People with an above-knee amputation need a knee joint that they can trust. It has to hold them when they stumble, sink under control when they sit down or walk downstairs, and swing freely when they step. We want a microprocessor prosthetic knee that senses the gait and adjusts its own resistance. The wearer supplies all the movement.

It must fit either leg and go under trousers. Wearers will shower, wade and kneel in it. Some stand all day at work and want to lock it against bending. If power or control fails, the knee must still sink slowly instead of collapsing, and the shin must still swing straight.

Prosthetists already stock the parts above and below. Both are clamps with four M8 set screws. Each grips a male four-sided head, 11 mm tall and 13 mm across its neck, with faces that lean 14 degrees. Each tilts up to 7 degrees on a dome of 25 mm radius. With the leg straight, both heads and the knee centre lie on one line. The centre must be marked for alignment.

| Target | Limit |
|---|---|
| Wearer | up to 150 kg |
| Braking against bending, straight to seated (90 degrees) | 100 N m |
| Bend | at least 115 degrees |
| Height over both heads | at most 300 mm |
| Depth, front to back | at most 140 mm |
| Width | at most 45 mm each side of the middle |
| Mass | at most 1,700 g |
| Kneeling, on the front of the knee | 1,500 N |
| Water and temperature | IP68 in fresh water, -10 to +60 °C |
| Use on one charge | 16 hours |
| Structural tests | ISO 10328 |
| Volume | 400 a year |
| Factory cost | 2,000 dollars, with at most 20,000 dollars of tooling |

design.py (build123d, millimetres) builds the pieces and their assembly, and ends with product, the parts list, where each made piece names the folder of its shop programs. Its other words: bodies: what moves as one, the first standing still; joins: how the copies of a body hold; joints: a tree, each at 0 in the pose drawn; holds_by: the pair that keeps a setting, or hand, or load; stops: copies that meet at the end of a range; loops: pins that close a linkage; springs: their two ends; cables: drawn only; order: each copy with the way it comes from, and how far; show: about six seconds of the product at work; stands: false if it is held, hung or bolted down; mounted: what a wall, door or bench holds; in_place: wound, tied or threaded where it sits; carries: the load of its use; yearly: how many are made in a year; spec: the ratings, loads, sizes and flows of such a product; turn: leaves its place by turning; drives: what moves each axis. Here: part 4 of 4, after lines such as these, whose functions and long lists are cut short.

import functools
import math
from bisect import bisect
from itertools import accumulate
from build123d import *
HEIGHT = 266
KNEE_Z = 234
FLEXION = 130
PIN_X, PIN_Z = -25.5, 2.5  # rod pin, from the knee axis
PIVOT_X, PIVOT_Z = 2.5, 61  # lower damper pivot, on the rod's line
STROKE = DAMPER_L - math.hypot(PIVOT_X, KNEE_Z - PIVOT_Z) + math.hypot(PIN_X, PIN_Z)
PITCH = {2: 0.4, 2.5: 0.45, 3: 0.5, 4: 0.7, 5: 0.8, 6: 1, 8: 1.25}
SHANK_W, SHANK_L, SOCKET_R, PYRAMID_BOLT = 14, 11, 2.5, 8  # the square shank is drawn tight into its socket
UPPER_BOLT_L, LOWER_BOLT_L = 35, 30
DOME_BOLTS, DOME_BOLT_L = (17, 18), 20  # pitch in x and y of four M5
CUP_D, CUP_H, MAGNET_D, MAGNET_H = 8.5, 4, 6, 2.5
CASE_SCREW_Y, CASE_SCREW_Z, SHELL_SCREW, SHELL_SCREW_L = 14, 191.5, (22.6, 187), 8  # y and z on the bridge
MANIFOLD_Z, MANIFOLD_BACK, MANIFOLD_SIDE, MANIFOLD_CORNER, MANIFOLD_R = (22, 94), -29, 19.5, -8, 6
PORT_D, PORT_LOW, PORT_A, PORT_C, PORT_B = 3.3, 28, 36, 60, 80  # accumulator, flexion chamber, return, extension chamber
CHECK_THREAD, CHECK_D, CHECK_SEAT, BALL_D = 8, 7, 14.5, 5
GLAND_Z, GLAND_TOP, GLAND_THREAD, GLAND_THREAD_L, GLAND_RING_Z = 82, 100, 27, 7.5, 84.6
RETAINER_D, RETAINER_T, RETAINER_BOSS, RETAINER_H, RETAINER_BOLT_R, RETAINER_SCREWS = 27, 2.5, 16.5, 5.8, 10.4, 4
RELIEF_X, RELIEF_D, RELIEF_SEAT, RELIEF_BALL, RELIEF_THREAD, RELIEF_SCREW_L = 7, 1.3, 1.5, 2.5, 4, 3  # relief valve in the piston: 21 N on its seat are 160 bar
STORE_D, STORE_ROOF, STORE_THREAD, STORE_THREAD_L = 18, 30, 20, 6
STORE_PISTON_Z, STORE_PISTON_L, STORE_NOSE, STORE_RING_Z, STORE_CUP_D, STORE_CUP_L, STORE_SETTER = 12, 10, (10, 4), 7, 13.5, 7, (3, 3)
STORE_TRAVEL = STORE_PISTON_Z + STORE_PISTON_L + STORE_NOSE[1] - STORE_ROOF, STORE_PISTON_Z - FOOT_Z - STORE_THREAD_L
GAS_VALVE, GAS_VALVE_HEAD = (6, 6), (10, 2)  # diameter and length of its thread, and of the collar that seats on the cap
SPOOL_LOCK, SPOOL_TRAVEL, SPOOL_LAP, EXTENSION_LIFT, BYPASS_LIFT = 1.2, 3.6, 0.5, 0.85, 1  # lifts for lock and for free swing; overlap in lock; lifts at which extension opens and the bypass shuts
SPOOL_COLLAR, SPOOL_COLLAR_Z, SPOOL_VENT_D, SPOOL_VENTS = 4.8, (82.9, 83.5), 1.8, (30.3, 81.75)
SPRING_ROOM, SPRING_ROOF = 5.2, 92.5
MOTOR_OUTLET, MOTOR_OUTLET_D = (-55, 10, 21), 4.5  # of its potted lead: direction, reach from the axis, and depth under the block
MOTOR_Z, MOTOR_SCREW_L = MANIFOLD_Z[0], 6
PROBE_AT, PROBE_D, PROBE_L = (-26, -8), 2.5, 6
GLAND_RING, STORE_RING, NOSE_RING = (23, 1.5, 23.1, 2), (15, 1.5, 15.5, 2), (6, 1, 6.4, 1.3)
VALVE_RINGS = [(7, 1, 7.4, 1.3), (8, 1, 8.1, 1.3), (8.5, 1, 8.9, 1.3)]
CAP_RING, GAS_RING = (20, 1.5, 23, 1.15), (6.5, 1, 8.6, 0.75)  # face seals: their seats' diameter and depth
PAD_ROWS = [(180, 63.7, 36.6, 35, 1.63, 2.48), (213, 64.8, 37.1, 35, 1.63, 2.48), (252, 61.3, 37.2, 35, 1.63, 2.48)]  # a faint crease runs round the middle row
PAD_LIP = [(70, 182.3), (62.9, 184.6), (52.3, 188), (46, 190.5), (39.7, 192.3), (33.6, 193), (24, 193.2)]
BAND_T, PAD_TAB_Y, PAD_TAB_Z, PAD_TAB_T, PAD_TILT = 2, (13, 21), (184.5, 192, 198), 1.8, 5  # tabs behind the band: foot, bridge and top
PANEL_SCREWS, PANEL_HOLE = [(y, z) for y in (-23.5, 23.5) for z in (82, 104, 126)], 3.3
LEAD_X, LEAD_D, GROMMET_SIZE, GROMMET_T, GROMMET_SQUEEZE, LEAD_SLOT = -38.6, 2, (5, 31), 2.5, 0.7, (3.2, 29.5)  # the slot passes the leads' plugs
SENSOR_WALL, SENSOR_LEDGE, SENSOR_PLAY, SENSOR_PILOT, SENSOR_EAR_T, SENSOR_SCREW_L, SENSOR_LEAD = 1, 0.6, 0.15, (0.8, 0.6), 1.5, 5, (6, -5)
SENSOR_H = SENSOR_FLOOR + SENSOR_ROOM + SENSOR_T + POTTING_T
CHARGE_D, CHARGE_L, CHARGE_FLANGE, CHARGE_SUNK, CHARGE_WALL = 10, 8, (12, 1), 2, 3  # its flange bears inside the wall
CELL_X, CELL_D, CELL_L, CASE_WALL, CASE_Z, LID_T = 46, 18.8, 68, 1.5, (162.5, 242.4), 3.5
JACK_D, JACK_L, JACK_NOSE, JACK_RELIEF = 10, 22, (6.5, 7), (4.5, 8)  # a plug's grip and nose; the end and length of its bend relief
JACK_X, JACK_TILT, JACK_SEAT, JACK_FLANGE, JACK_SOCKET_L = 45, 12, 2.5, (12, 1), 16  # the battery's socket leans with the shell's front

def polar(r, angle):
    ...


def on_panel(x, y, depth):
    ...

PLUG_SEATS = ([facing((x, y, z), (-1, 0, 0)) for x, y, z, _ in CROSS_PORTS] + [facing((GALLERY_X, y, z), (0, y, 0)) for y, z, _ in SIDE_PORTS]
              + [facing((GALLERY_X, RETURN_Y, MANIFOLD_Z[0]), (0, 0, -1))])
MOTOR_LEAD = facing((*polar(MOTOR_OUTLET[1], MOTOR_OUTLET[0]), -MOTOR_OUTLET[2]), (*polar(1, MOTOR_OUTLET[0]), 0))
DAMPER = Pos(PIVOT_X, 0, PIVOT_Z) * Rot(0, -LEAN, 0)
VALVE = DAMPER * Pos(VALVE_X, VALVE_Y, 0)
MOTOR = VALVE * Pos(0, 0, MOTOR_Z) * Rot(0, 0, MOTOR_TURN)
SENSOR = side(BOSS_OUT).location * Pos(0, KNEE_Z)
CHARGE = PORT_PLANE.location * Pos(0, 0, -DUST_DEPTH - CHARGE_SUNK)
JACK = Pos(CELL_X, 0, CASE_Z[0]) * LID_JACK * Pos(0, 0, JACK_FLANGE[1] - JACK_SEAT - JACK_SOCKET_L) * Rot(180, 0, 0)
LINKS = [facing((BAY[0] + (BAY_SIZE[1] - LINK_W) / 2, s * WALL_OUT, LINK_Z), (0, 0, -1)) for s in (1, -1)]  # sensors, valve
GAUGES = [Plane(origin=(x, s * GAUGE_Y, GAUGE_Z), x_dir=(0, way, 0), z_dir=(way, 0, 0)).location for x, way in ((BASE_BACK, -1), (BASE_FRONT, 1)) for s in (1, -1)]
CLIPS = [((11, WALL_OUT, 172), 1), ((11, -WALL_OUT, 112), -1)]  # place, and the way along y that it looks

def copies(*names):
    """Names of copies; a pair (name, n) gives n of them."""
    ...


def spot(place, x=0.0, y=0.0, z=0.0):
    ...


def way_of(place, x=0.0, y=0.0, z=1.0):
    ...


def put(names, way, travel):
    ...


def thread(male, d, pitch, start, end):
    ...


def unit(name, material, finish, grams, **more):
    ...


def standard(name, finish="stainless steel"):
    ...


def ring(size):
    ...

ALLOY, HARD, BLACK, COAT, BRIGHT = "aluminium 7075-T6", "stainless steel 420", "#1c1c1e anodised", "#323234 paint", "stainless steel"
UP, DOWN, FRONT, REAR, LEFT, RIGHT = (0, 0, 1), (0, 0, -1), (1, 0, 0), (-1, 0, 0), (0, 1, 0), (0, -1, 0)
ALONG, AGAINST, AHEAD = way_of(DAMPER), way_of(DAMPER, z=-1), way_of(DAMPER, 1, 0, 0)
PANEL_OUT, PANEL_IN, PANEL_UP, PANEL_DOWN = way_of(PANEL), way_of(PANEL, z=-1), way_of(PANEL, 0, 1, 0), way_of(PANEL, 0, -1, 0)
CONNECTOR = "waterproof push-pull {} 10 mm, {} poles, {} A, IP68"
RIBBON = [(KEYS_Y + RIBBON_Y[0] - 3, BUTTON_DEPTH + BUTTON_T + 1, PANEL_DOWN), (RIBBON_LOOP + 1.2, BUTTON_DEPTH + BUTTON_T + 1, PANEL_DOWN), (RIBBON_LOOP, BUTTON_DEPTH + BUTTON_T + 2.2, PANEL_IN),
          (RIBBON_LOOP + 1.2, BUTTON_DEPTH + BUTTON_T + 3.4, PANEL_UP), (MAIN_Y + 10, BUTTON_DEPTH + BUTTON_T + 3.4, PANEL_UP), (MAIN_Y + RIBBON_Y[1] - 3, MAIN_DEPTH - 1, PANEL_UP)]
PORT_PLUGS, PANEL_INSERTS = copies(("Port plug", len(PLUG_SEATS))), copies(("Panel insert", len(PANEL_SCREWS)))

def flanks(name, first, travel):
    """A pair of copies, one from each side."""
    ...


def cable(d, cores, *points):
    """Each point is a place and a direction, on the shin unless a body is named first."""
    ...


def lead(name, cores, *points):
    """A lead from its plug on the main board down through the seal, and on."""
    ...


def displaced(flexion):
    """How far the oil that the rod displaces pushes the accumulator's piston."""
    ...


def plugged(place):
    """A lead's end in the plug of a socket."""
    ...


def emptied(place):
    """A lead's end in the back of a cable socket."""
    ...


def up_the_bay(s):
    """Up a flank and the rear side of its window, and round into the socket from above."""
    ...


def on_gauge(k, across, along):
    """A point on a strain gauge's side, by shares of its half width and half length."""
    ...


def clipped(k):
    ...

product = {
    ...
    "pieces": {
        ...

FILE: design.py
        "Valve plug": unit(CONNECTOR.format("cable plug", 8, 1), "PA6 with plated contacts", "black plastic", 4),
        "Relief screw": unit("hollow lock screw M4 x 3, stainless, hexagon 2 right through", "stainless steel", BRIGHT, 0.2,
                             threads=[thread(True, RELIEF_THREAD, PITCH[RELIEF_THREAD], (0, 0, 0), (0, 0, RELIEF_SCREW_L))]),
        "Gas valve": unit("nitrogen filling valve M6 x 6 with collar 10 x 2 and O-ring groove, stainless, 200 bar", "stainless steel", BRIGHT, 1.9,
                          threads=[thread(True, GAS_VALVE[0], PITCH[GAS_VALVE[0]], (0, 0, 0), (0, 0, -GAS_VALVE[1]))]),
        "Strain gauge": unit("waterproof half-bridge strain gauge 2 x 1000 ohm for aluminium, moulded, 5 x 8 x 1.5, with leads", "foil in epoxy", "#a06020 plastic", 0.1),
        "Sensor socket": unit(CONNECTOR.format("cable socket", 12, 0.5), "PA6 with plated contacts", "black plastic", 4),
        "Sensor plug": unit(CONNECTOR.format("cable plug", 12, 0.5), "PA6 with plated contacts", "black plastic", 4),
        "Sensor potting": unit("two-part epoxy potting resin", "epoxy", "black plastic", 0.3),
        "Oil thermistor": unit("NTC thermistor 10k, epoxy probe 2.4 x 7", "epoxy", "black plastic", 0.1),
        "Vibration motor": unit("coin vibration motor 10 x 2.7, 3 V 0.2 W", "steel", BRIGHT, 0.9),
        "Charge socket": unit("magnetic charging socket 10 mm, 2 poles, 5 V 2.5 A, with potted lead, IP68", "PA6 with plated contacts", "black plastic", 2),
        "Battery": unit("lithium-ion battery pack 3.6 V 3450 mAh, 18.8 x 68, shrink-wrapped, with protection circuit, thermistor and leads", "lithium-ion pack", "#3060a0 plastic", 50),
        "Cell pad": unit("self-adhesive foam pad 16 x 2", "foam", "black rubber", 0.1),
        "Battery socket": unit(CONNECTOR.format("panel socket", 3, 3), "PA6 with plated contacts", "black plastic", 2.5),
        "Battery plug": unit(CONNECTOR.format("cable plug", 3, 3), "PA6 with plated contacts", "black plastic", 4),
        "Sound vent": unit("self-adhesive acoustic vent membrane 7 x 0.3, IP68", "expanded PTFE fabric", "white plastic", 0.01),
        "Lead clip": unit("self-adhesive cable clip 7 x 7 for 2 mm cable", "PA6", "black plastic", 0.15),
        "Angle magnet": unit(f"diametrically magnetised disc magnet {MAGNET_D} x {MAGNET_H}, N35H, epoxy coated", "NdFeB magnet", "nickel", 0.5),
        "Check ball": standard(f"BALL {BALL_D}"),
        "Relief ball": standard(f"BALL {RELIEF_BALL}"),
        "Gland ring": ring(GLAND_RING),
        "Accumulator ring": ring(STORE_RING),
        "Cap ring": ring(CAP_RING),
        "Gas valve ring": ring(GAS_RING),
        "Lower valve ring": ring(VALVE_RINGS[0]),
        "Middle valve ring": ring(VALVE_RINGS[1]),
        "Upper valve ring": ring(VALVE_RINGS[2]),
        "Nose ring": ring(NOSE_RING),
        # The receiver's wedge and 150 N m at toe-off pull a pyramid with 14 kN; its bolt is drawn to 17 kN and yields at 22 kN
        "Lower pyramid bolt": standard(f"ISO4762 M{PYRAMID_BOLT}x{LOWER_BOLT_L} A4-80"),
        "Upper pyramid bolt": standard(f"ISO4762 M{PYRAMID_BOLT}x{UPPER_BOLT_L} A4-80"),
        "Dome bolt": standard(f"ISO4762 M5x{DOME_BOLT_L} A4-80"),
        "Battery screw": standard("ISO4762 M3x12"),
        "Motor screw": standard(f"ISO4762 M2x{MOTOR_SCREW_L}"),
        "Pyramid lock screw": {**standard("ISO4026 M5x12 A4", "blackened steel"), "material": "stainless steel A4"},
        "Shaft set screw": standard("ISO4026 M4x4"),
        "Pin lock screw": standard("ISO4026 M4x10"),
        "Fill plug": standard("ISO7380 M4x6"),
        "Retainer screw": standard("ISO4762 M2x6"),
        "Arm screw": standard("ISO7380 M2.5x6"),
        "Shell screw": standard(f"ISO7380 M3x{SHELL_SCREW_L}"),
        "Pad screw": standard("ISO7380 M3x6"),
        "Cover screw": standard("ISO10642 M3x6"),
        "Sensor screw": standard("ISO7045 M2x5"),
        "Board screw": standard("ISO7045 M2x4"),
        "Board insert": standard("INSERT M2x3", "brass"),
        "Panel screw": standard("ISO7045 M2x6"),
        "Panel insert": standard("INSERT M2x3", "brass"),
        "Pad insert": standard("INSERT M3x4", "brass"),
    },
    "bodies": {
        "shin": ["Frame-1"],
        "thigh": ["Pyramid-2", *copies("Upper block", "Upper pyramid bolt", "Knee shaft", "Shaft set screw", "Magnet cup", "Angle magnet", "Rod pin", ("Bumper", 2), ("Pin screw", 2),
                                       ("Pin lock screw", 2))],
        "cylinder": PORT_PLUGS + copies("Cylinder body", ("Pivot bush", 2), "Fill plug", "Fill seal", ("Check ball", 2), ("Check spring", 2), ("Check plug", 2), "Accumulator cap", "Cap ring", "Gas valve",
                                        "Gas valve ring", "Valve sleeve", ("Nose ring", 2), "Lower valve ring", "Middle valve ring", ("Upper valve ring", 2), "Spool spring", "Valve cap", "Valve motor", ("Motor screw", 2),
                                        "Oil thermistor", "Gland", "Gland ring", "Guide bush", "Rod seal", "Seal retainer", "Wiper", ("Retainer screw", RETAINER_SCREWS)),
        "rod": copies("Piston rod", "Piston", "Piston ring", "Guide band", "Relief ball", "Relief spring", "Relief screw", "Rod eye", "Eye bush"),
        "spool": copies("Valve spool", "Spool pin", "Valve plunger"),
        "accumulator": copies("Accumulator piston", "Accumulator ring"),
    },
    # Threads in steel and aluminium are locked with anaerobic compound, which also seals the piston on its rod; only those that motion would undo are listed
    "joins": [
        ["Piston rod-1", "Piston-1", "glue"], ["Piston rod-1", "Rod eye-1", "glue"], ["Relief screw-1", "Piston-1", "glue"],
        *[[name, "Frame-1", "glue"] for name in copies("Stop bar", ("Lead clip", len(CLIPS)), ("Strain gauge", len(GAUGES)), "Sensor socket", "Valve socket")],
        *[[name, "Frame-1", "press"] for name in copies(("Knee bush", 2), ("Pivot pin", 2))],
        *[[name, "Cylinder body-1", "press"] for name in PORT_PLUGS + copies(("Pivot bush", 2))],
        *[[name, "Upper block-1", "press"] for name in copies(("Bumper", 2))],
        *[[name, "Calf cover-1" if k < 4 else "Rear panel-1", "press"] for k, name in enumerate(copies(("Board insert", 8)))],
        *[[name, "Rear panel-1", "press"] for name in PANEL_INSERTS],
        *[[name, "Calf cover-1", "glue"] for name in copies(("Lead seal", 2), "Sound vent")],
        ["Guide bush-1", "Gland-1", "press"], ["Eye bush-1", "Rod eye-1", "press"], ["Pad insert-1", "Battery case-1", "press"],
        ["Pyramid-1", "Lower dome-1", "press"], ["Pyramid-2", "Upper block-1", "press"], ["Spool pin-1", "Valve spool-1", "press"],
        ["Dust cover-1", "Ankle cover-1", "snap"], ["Shin shell-1", "Ankle cover-1", "snap"],
        ["Sensor potting-1", "Sensor case-1", "glue"], ["Sensor potting-1", "Angle board-1", "glue"], ["Cell pad-1", "Battery-1", "glue"], ["Pad core-1", "Knee pad-1", "glue"],
        ["Magnet cup-1", "Knee shaft-1", "glue"], ["Angle magnet-1", "Magnet cup-1", "glue"], ["Oil thermistor-1", "Cylinder body-1", "glue"], ["Vibration motor-1", "Button board-1", "glue"],
        ["Charge socket-1", "Ankle cover-1", "glue"], ["Lamp window-1", "Left arm cover-1", "glue"], ["Battery lid-1", "Battery case-1", "glue"], ["Battery socket-1", "Battery lid-1", "glue"],
    ],
    "joints": [
        # The wearer's weight and swing move the knee, and the oil under the piston brakes or locks it: 100 N m is 82 bar when straight, 119 bar at 60 degrees and 155 bar at 70.
        # Beyond that the relief valve yields at 160 bar. The damper passes dead centre at 96 degrees, where the wearer sits, and is braked both ways with the spool at home.
        {"name": "knee", "type": "hinge", "on": "shin", "moves": "thigh", "at": [0, 0, KNEE_Z], "axis": RIGHT, "range": [0, FLEXION], "holds_by": ["Piston ring-1", "Cylinder body-1"]},
        {"name": "damper", "type": "hinge", "on": "shin", "moves": "cylinder", "at": [PIVOT_X, 0, PIVOT_Z], "axis": LEFT, "range": [-0.5, 14]},
        {"name": "piston", "type": "slide", "on": "cylinder", "moves": "rod", "at": spot(DAMPER, z=GLAND_Z), "axis": AGAINST, "range": [0, round(STROKE + 0.1, 1)]},
        # Open area in mm2 for flexion / extension: at home, which is stance, 0.25 / 4; at 1, 0 / 0.4; at 1.2, the lock, 0 / 1.5; at 1.7, 0 / 5.1; at 2.5, 2.7 / 11.1; at 3.6, 8 / 12.6.
        # So extension is braked between 1 and 1.7, where flexion is always held. The motor pushes and pulls the spool, and its sensor reads it.
        # Without current the spring, 3.7 N or more against 2 N, runs the motor back, whatever the oil's pressure, and the spool goes home.
        {"name": "valve", "type": "slide", "on": "cylinder", "moves": "spool", "at": spot(VALVE, z=PORT_C), "axis": ALONG, "range": [0, SPOOL_TRAVEL]},
        {"name": "accumulator", "type": "slide", "on": "cylinder", "moves": "accumulator", "at": spot(DAMPER, z=STORE_RING_Z), "axis": AGAINST, "range": list(STORE_TRAVEL),
         "holds_by": ["Accumulator ring-1", "Cylinder body-1"]},
    ],
    "loops": [{"between": ["rod", "thigh"], "at": [PIN_X, 0, KNEE_Z + PIN_Z], "axis": LEFT}],
    "stops": [  # the bumpers cushion extension; CUSHION further on, the window's end meets the bar and takes the load
        {"joint": "knee", "at": 0, "between": ["Bumper-1", "Stop bar-1"]},
        {"joint": "knee", "at": FLEXION, "between": ["Upper block-1", "Stop bar-1"]},
        {"joint": "valve", "at": 0, "between": ["Valve spool-1", "Valve motor-1"]},
        {"joint": "valve", "at": SPOOL_TRAVEL, "between": ["Valve spool-1", "Valve cap-1"]},
        {"joint": "accumulator", "at": STORE_TRAVEL[0], "between": ["Accumulator piston-1", "Cylinder body-1"]},
        {"joint": "accumulator", "at": STORE_TRAVEL[1], "between": ["Accumulator piston-1", "Accumulator cap-1"]},
    ],
    "springs": [{"copy": "Spool spring-1", "from": ["spool", spot(VALVE, z=SPOOL_COLLAR_Z[1])], "to": ["cylinder", spot(VALVE, z=SPRING_ROOF)]}],
    # From 9 V the coils and their bridges, 42 ohm each, convert up to 0.96 W; the screw gives 0.58 W of it, 14 N at 40 mm/s
    "drives": [{"joint": "valve", "by": ["Valve motor-1", "Valve plunger-1"], "rated": 10, "peak": 12, "speed": 40}],

    # VBAT: the protected cell, 3.6 V, fused at 1.25 A, through the battery lead to the main board. It feeds the vibration motor (0.07 A), two regulators and a step-up converter (0.8 A at its peak).
    # 9 V: that converter, 0.3 A, for the stepper's driver, which limits each coil to 0.15 A.
    # VBUS: the charging socket, 5 V, through the charge lead to the charger on the main board (0.83 A: half charge in about 2 h).
    # 3.3 V: the first regulator, 0.1 A, for radio, inertial unit and sounder; it never leaves the sealed well.
    # VS, 3.3 V: the second regulator, 0.06 A, short-circuit proof and switched by the controller, for angle sensor, lamp, strain gauges and the stepper's position sensor.
    # Stepper, its position sensor and the oil thermistor: eight-core valve lead. Angle sensor, on a bus of its own, lamp and the gauges' two full bridges: twelve-core sensor lead.
    # Three keys and vibration motor: ribbon to the button board. Every lead has a plug on the main board; all but the charge lead, which has a loop to pull out, have another outside the well.
    # There is no stop button: whenever the stepper's current stops, by a key, a flat cell, the watchdog or a broken lead, the spool returns to stance.
    "cables": [
        lead("valve", 8, ([-36, -8.5, 54], (0.3, -0.8, -0.4)), ([-27, -24, 60.5], (0.5, -0.5, 0.6)), ([-19, -28.5, 67.5], (0.9, -0.3, 0.6)), ([-5, -28.5, 77], (0.7, 0.2, 0.7)), plugged(LINKS[1])),
        cable(LEAD_D, 8, ("cylinder", spot(MOTOR * MOTOR_LEAD), way_of(MOTOR * MOTOR_LEAD)), ([-21, -14, 60.5], (-0.4, -0.9, 0.3)), ([-23.5, -23, 65.5], (0, -0.7, 0.6)), *up_the_bay(-1), emptied(LINKS[1])),
        lead("charge", 2, ([-38, -11, 55], (0.2, -0.2, -1)), ([-33, -10.5, 45], (0.5, 0.4, -0.8)), ([-30, 1, 37.5], (-0.2, 0.9, -0.3)), ([-27, 22, 43.5], (0.6, 0.2, 0.8)),
             ([-19.5, 12.5, 53.5], (0, -1, 0.1)), (spot(CHARGE, z=-CHARGE_L), way_of(CHARGE))),
        lead("battery", 3, ([-34.5, -18, 55.5], (0.6, -0.7, -0.5)), ([-19.5, -28.5, 60], (0.8, -0.2, 0.6)), ([-5.5, -28.5, 71], (0.8, 0.1, 0.6)), ([8.5, -27.5, 88.5], (0.3, 0, 0.9)), *clipped(1),
             ([19, -29, 125.5], (1, 0.2, 0.3)), ([27, -24, 124], (0.5, 0.6, -0.6)), ([25.5, -15.5, 106.5], (0, 0.6, -0.8)), ([29, -5, 103], (0.5, 0.8, 0.3)), plugged(JACK)),
        lead("sensors", 12, ([-35, 17, 54.5], (0.5, 0.8, -0.4)), ([-19.5, 29, 61.5], (0.8, 0.2, 0.7)), ([-5, 29, 75.5], (0.6, -0.2, 0.8)), plugged(LINKS[0])),
        cable(LEAD_D, 7, (emptied(LINKS[0])[0], UP), ([2, 29, 154.5], (0.5, 0.4, 0.8)), *clipped(0), ([11, 28.5, 190], UP), ([10.5, 31, 210], (-0.1, 0.15, 1)),
              *[(spot(SENSOR, SENSOR_LEAD[0], SENSOR_LEAD[1] - back, -SENSOR_H), UP) for back in (4, 0)]),
        cable(1.6, 6, (on_gauge(0, 0, 1), UP), ([-23.5, 25.5, 66.5], (0.1, 0.3, 0.9)), *up_the_bay(1), emptied(LINKS[0])),
        cable(1.2, 4, (on_gauge(0, 1, -0.5), RIGHT), ([-14, 14.5, 43.5], FRONT), ([8, 14.5, 43.5], FRONT), (on_gauge(2, -1, -0.5), LEFT)),
        *[cable(1, 3, (on_gauge(k, way, 0), RIGHT), (on_gauge(k + 1, -way, 0), RIGHT)) for k, way in ((0, 1), (2, -1))],
        cable(LEAD_D, 3, ([JACK_X, 0, CASE_Z[0] + LID_T], DOWN), (spot(JACK, z=-JACK_SOCKET_L), way_of(JACK))),
        cable(1, 2, ("cylinder", spot(DAMPER, *PROBE_AT, MANIFOLD_Z[0] - 1), AGAINST), ("cylinder", spot(MOTOR, *polar(MOTOR_OUTLET[1] - 1, MOTOR_OUTLET[0]), MOTOR_OUTLET_D / 2 - MOTOR_OUTLET[2]), AGAINST)),
        {"d": 0.3, "cores": 6, "finish": "white plastic", "through": [["shin", spot(on_panel(0, y, depth)), way] for y, depth, way in RIBBON]},
    ],
    "order": [
        put("Frame-1", UP, 10),
        {"group": "foot", "steps": [put("Lower dome-1", UP, 10), put("Pyramid-1", DOWN, 20), put("Lower pyramid bolt-1", UP, 35), put("Pyramid lock screw-1", REAR, 20)]},
        put("@foot", DOWN, 20), put(copies(("Dome bolt", 4)), UP, 20), put("Knee bush-1", LEFT, 12), put("Knee bush-2", RIGHT, 12),
        {"group": "block", "steps": [put("Upper block-1", UP, 10), put(copies(("Bumper", 2)), DOWN, 45), put("Pyramid-2", UP, 20)]},
        put("@block", UP, 60), put("Knee shaft-1", RIGHT, 70), put("Shaft set screw-1", REAR, 35), put("Upper pyramid bolt-1", DOWN, 60), put("Stop bar-1", RIGHT, 60),
        put("Magnet cup-1", LEFT, 10), put("Angle magnet-1", LEFT, 10),
        {"group": "piston", "steps": [put("Piston-1", ALONG, 10), put("Piston ring-1", ALONG, 10), put("Guide band-1", AGAINST, 10),
                                      *[put(name, ALONG, 15) for name in copies("Relief ball", "Relief spring", "Relief screw", "Piston rod")]]},
        {"group": "gland", "steps": [put("Gland-1", ALONG, 10), put("Guide bush-1", AGAINST, 12), put("Gland ring-1", AGAINST, 10), put("Rod seal-1", ALONG, 10)]},
        {"group": "retainer", "steps": [put("Seal retainer-1", ALONG, 10), put("Wiper-1", ALONG, 10)]},
        {"group": "eye", "steps": [put("Rod eye-1", ALONG, 10), put("Eye bush-1", LEFT, 15)]},
        {"group": "store", "steps": [put("Accumulator piston-1", ALONG, 10), put("Accumulator ring-1", ALONG, 12)]},
        {"group": "cap", "steps": [put("Accumulator cap-1", AGAINST, 10), put("Cap ring-1", ALONG, 10)]},
        {"group": "gas valve", "steps": [put("Gas valve-1", AGAINST, 10), put("Gas valve ring-1", ALONG, 10)]},
        {"group": "cartridge", "steps": [put("Valve sleeve-1", ALONG, 10), put("Upper valve ring-1", ALONG, 10), put("Middle valve ring-1", AGAINST, 50), put("Lower valve ring-1", AGAINST, 30),
                                         put("Nose ring-2", AGAINST, 10)]},
        {"group": "valve cap", "steps": [put("Valve cap-1", ALONG, 10), put("Upper valve ring-2", AGAINST, 10)]},
        {"group": "actuator", "steps": [put(["Valve motor-1", "Valve plunger-1"], AGAINST, 10), put("Nose ring-1", ALONG, 12), put("Valve spool-1", ALONG, 10), put("Spool pin-1", LEFT, 10)]},
        # The damper is filled under vacuum at its filling port, standing, and bled at the upper check plug; then it gets its nitrogen
        {"group": "damper", "steps": [
            put("Cylinder body-1", ALONG, 10), *flanks("Pivot bush", 1, 12), *[put(name, way_of(DAMPER * seat), 10) for name, seat in zip(PORT_PLUGS, PLUG_SEATS)],
            *[put(f"{name}-{k}", way, 40) for k, way in ((1, ALONG), (2, AGAINST)) for name in ("Check ball", "Check spring", "Check plug")],
            put("@store", AGAINST, 50), put("@cap", AGAINST, 12), put("Oil thermistor-1", AGAINST, 12),
            put("@cartridge", ALONG, 70), put("@actuator", AGAINST, 105), put(copies(("Motor screw", 2)), AGAINST, 35), put("Spool spring-1", ALONG, 20), put("@valve cap", ALONG, 15),
            put("@piston", ALONG, 40), put("@gland", ALONG, 95), put("@retainer", ALONG, 75), put(copies(("Retainer screw", RETAINER_SCREWS)), ALONG, 10), put("@eye", ALONG, 15),
            put("Fill seal-1", AHEAD, 10), put("Fill plug-1", AHEAD, 10), put("@gas valve", AGAINST, 10)]},
        put("@damper", REAR, 80), *flanks("Pivot pin", 1, 20),
        put("Rod pin-1", RIGHT, 35), *flanks("Pin screw", 1, 15), put(copies(("Pin lock screw", 2)), DOWN, 25),
        {"group": "sensor", "steps": [put("Sensor case-1", LEFT, 10), put("Angle board-1", LEFT, 10), {"put": ["Sensor potting-1"], "in_place": "poured"}]},
        put("@sensor", LEFT, 10), put(copies(("Sensor screw", 2)), LEFT, 10), put(["Lead clip-1", "Sensor socket-1"], LEFT, 15), put(["Lead clip-2", "Valve socket-1"], RIGHT, 15),
        put(copies(("Strain gauge", 4))[:2], REAR, 10), put(copies(("Strain gauge", 4))[2:], FRONT, 10),
        {"group": "panel", "steps": [put("Rear panel-1", PANEL_OUT, 10), put(copies(("Board insert", 8))[4:], PANEL_IN, 10), put(PANEL_INSERTS, FRONT, 10), put("Keypad-1", PANEL_IN, 20),
                                     put("Button board-1", FRONT, 15), put(copies(("Board screw", 8))[4:], PANEL_IN, 15), put("Vibration motor-1", PANEL_IN, 10)]},
        {"group": "calf", "steps": [put("Calf cover-1", REAR, 10), put(copies("Sound vent", ("Board insert", 4)), PANEL_OUT, 15), put("Main board-1", PANEL_OUT, 20),
                                    put(copies(("Board screw", 4)), PANEL_OUT, 20), put("Lead seal-1", DOWN, 10), put("Lead seal-2", DOWN, 10), put("Panel gasket-1", REAR, 10),
                                    put("@panel", REAR, 25), put(copies(("Panel screw", len(PANEL_SCREWS))), FRONT, 15)]},
        put("@calf", REAR, 50), *flanks("Cover screw", 1, 10), *flanks("Cover screw", 3, 10),
        *[{"put": [name], "path": [[0, 0, -JACK_NOSE[1] - 0.5], [0, s * 15, 0]]} for name, s in (("Sensor plug-1", 1), ("Valve plug-1", -1))],
        {"group": "ankle", "steps": [put("Ankle cover-1", DOWN, 10), put("Charge socket-1", way_of(CHARGE, z=-1), 10), {"put": ["Dust cover-1"], "path": [[-2, 0, -0.3], [-15, 0, 0]]}]},
        put("@ankle", DOWN, 75), *flanks("Cover screw", 5, 10),
        put("Shin shell-1", FRONT, 90), put(copies(("Shell screw", 2)), FRONT, 35),
        {"group": "lamp", "steps": [put("Left arm cover-1", LEFT, 10), put("Lamp window-1", UP, 10)]},
        put("@lamp", LEFT, 20), put("Right arm cover-1", RIGHT, 20), put(["Arm screw-1", "Arm screw-3"], LEFT, 15), put(["Arm screw-2", "Arm screw-4"], RIGHT, 15),
        {"group": "cell", "steps": [put("Battery-1", DOWN, 10), put("Cell pad-1", UP, 10)]},
        {"group": "lid", "steps": [put("Battery lid-1", DOWN, 10), put("Battery socket-1", way_of(JACK, z=-1), 25)]},
        {"group": "battery", "steps": [put("Battery case-1", UP, 10), put("Pad insert-1", UP, 10), put("@cell", DOWN, 80), put("@lid", DOWN, 10), put("Battery plug-1", way_of(JACK), 10)]},
        {"put": ["@battery"], "path": [way_of(JACK, z=-60), [50, 0, 0]]}, put(copies(("Battery screw", 2)), FRONT, 35),
        {"group": "pad", "steps": [put("Knee pad-1", FRONT, 10), put("Pad core-1", REAR, 40)]},
        # The pad's tabs go in behind the band, and it is rocked back until its core stands under the frame's brow
        {**put("@pad", (polar(1, PAD_TILT)[1], 0, polar(1, PAD_TILT)[0]), 70), "turn": {"at": [PAD_LIP[1][0], 0, PAD_LIP[1][1]], "axis": LEFT, "angle": PAD_TILT}}, put("Pad screw-1", UP, 12),
    ],
    "show": [
        {"light": True, "seconds": 0.3},
        {"move": {"knee": 15, "accumulator": displaced(15)}, "seconds": 0.6}, {"move": {"knee": 0, "accumulator": 0}, "seconds": 0.5},  # stance: the knee yields under load and straightens
        {"move": {"valve": SPOOL_TRAVEL}, "seconds": 0.2}, {"move": {"knee": 65, "accumulator": displaced(65)}, "seconds": 0.5},  # swing
        {"move": {"valve": SPOOL_LOCK + SPOOL_LAP}, "seconds": 0.1}, {"move": {"knee": 0, "valve": BYPASS_LIFT, "accumulator": 0}, "seconds": 0.5},  # it extends with flexion held, braked more and more
        {"move": {"valve": 0}, "seconds": 0.1},
        {"move": {"knee": FLEXION, "accumulator": displaced(FLEXION)}, "seconds": 1.6},  # kneeling
        {"move": {"valve": SPOOL_TRAVEL}, "seconds": 0.2}, {"move": {"knee": 0, "accumulator": 0}, "seconds": 1.3},  # rising
        {"move": {"valve": SPOOL_LOCK}, "seconds": 0.2}, {"move": {"valve": 0}, "seconds": 0.2},  # flexion lock, and back to stance
    ],
    "carries": [{"on": ["Pyramid-2"], "newtons": 1500}],  # a wearer of 150 kg
    "stands": False,
    "mounted": ["Pyramid-1"],
    "spec": {
        "size": [None, None, HEIGHT], "grams": 1530, "volts": 3.6, "ip": 68, "run_hours": 16,
        "loads": [{"joint": "knee", "newton_metres": 100}, {"in": "Cylinder body-1", "bar": 160}, {"on": "Knee pad-1", "newtons": 1500, "way": REAR, "at": [PAD_ROWS[1][1], 0, PAD_ROWS[1][0]]}],
        "flows": [{"of": "oil", "bar": 160, "in": spot(DAMPER, z=PORT_A + 4), "out": spot(DAMPER, z=STORE_ROOF - 1), "open": {"valve": SPOOL_TRAVEL}, "shut": {"valve": SPOOL_LOCK}, "bore": 2}],
    },
}
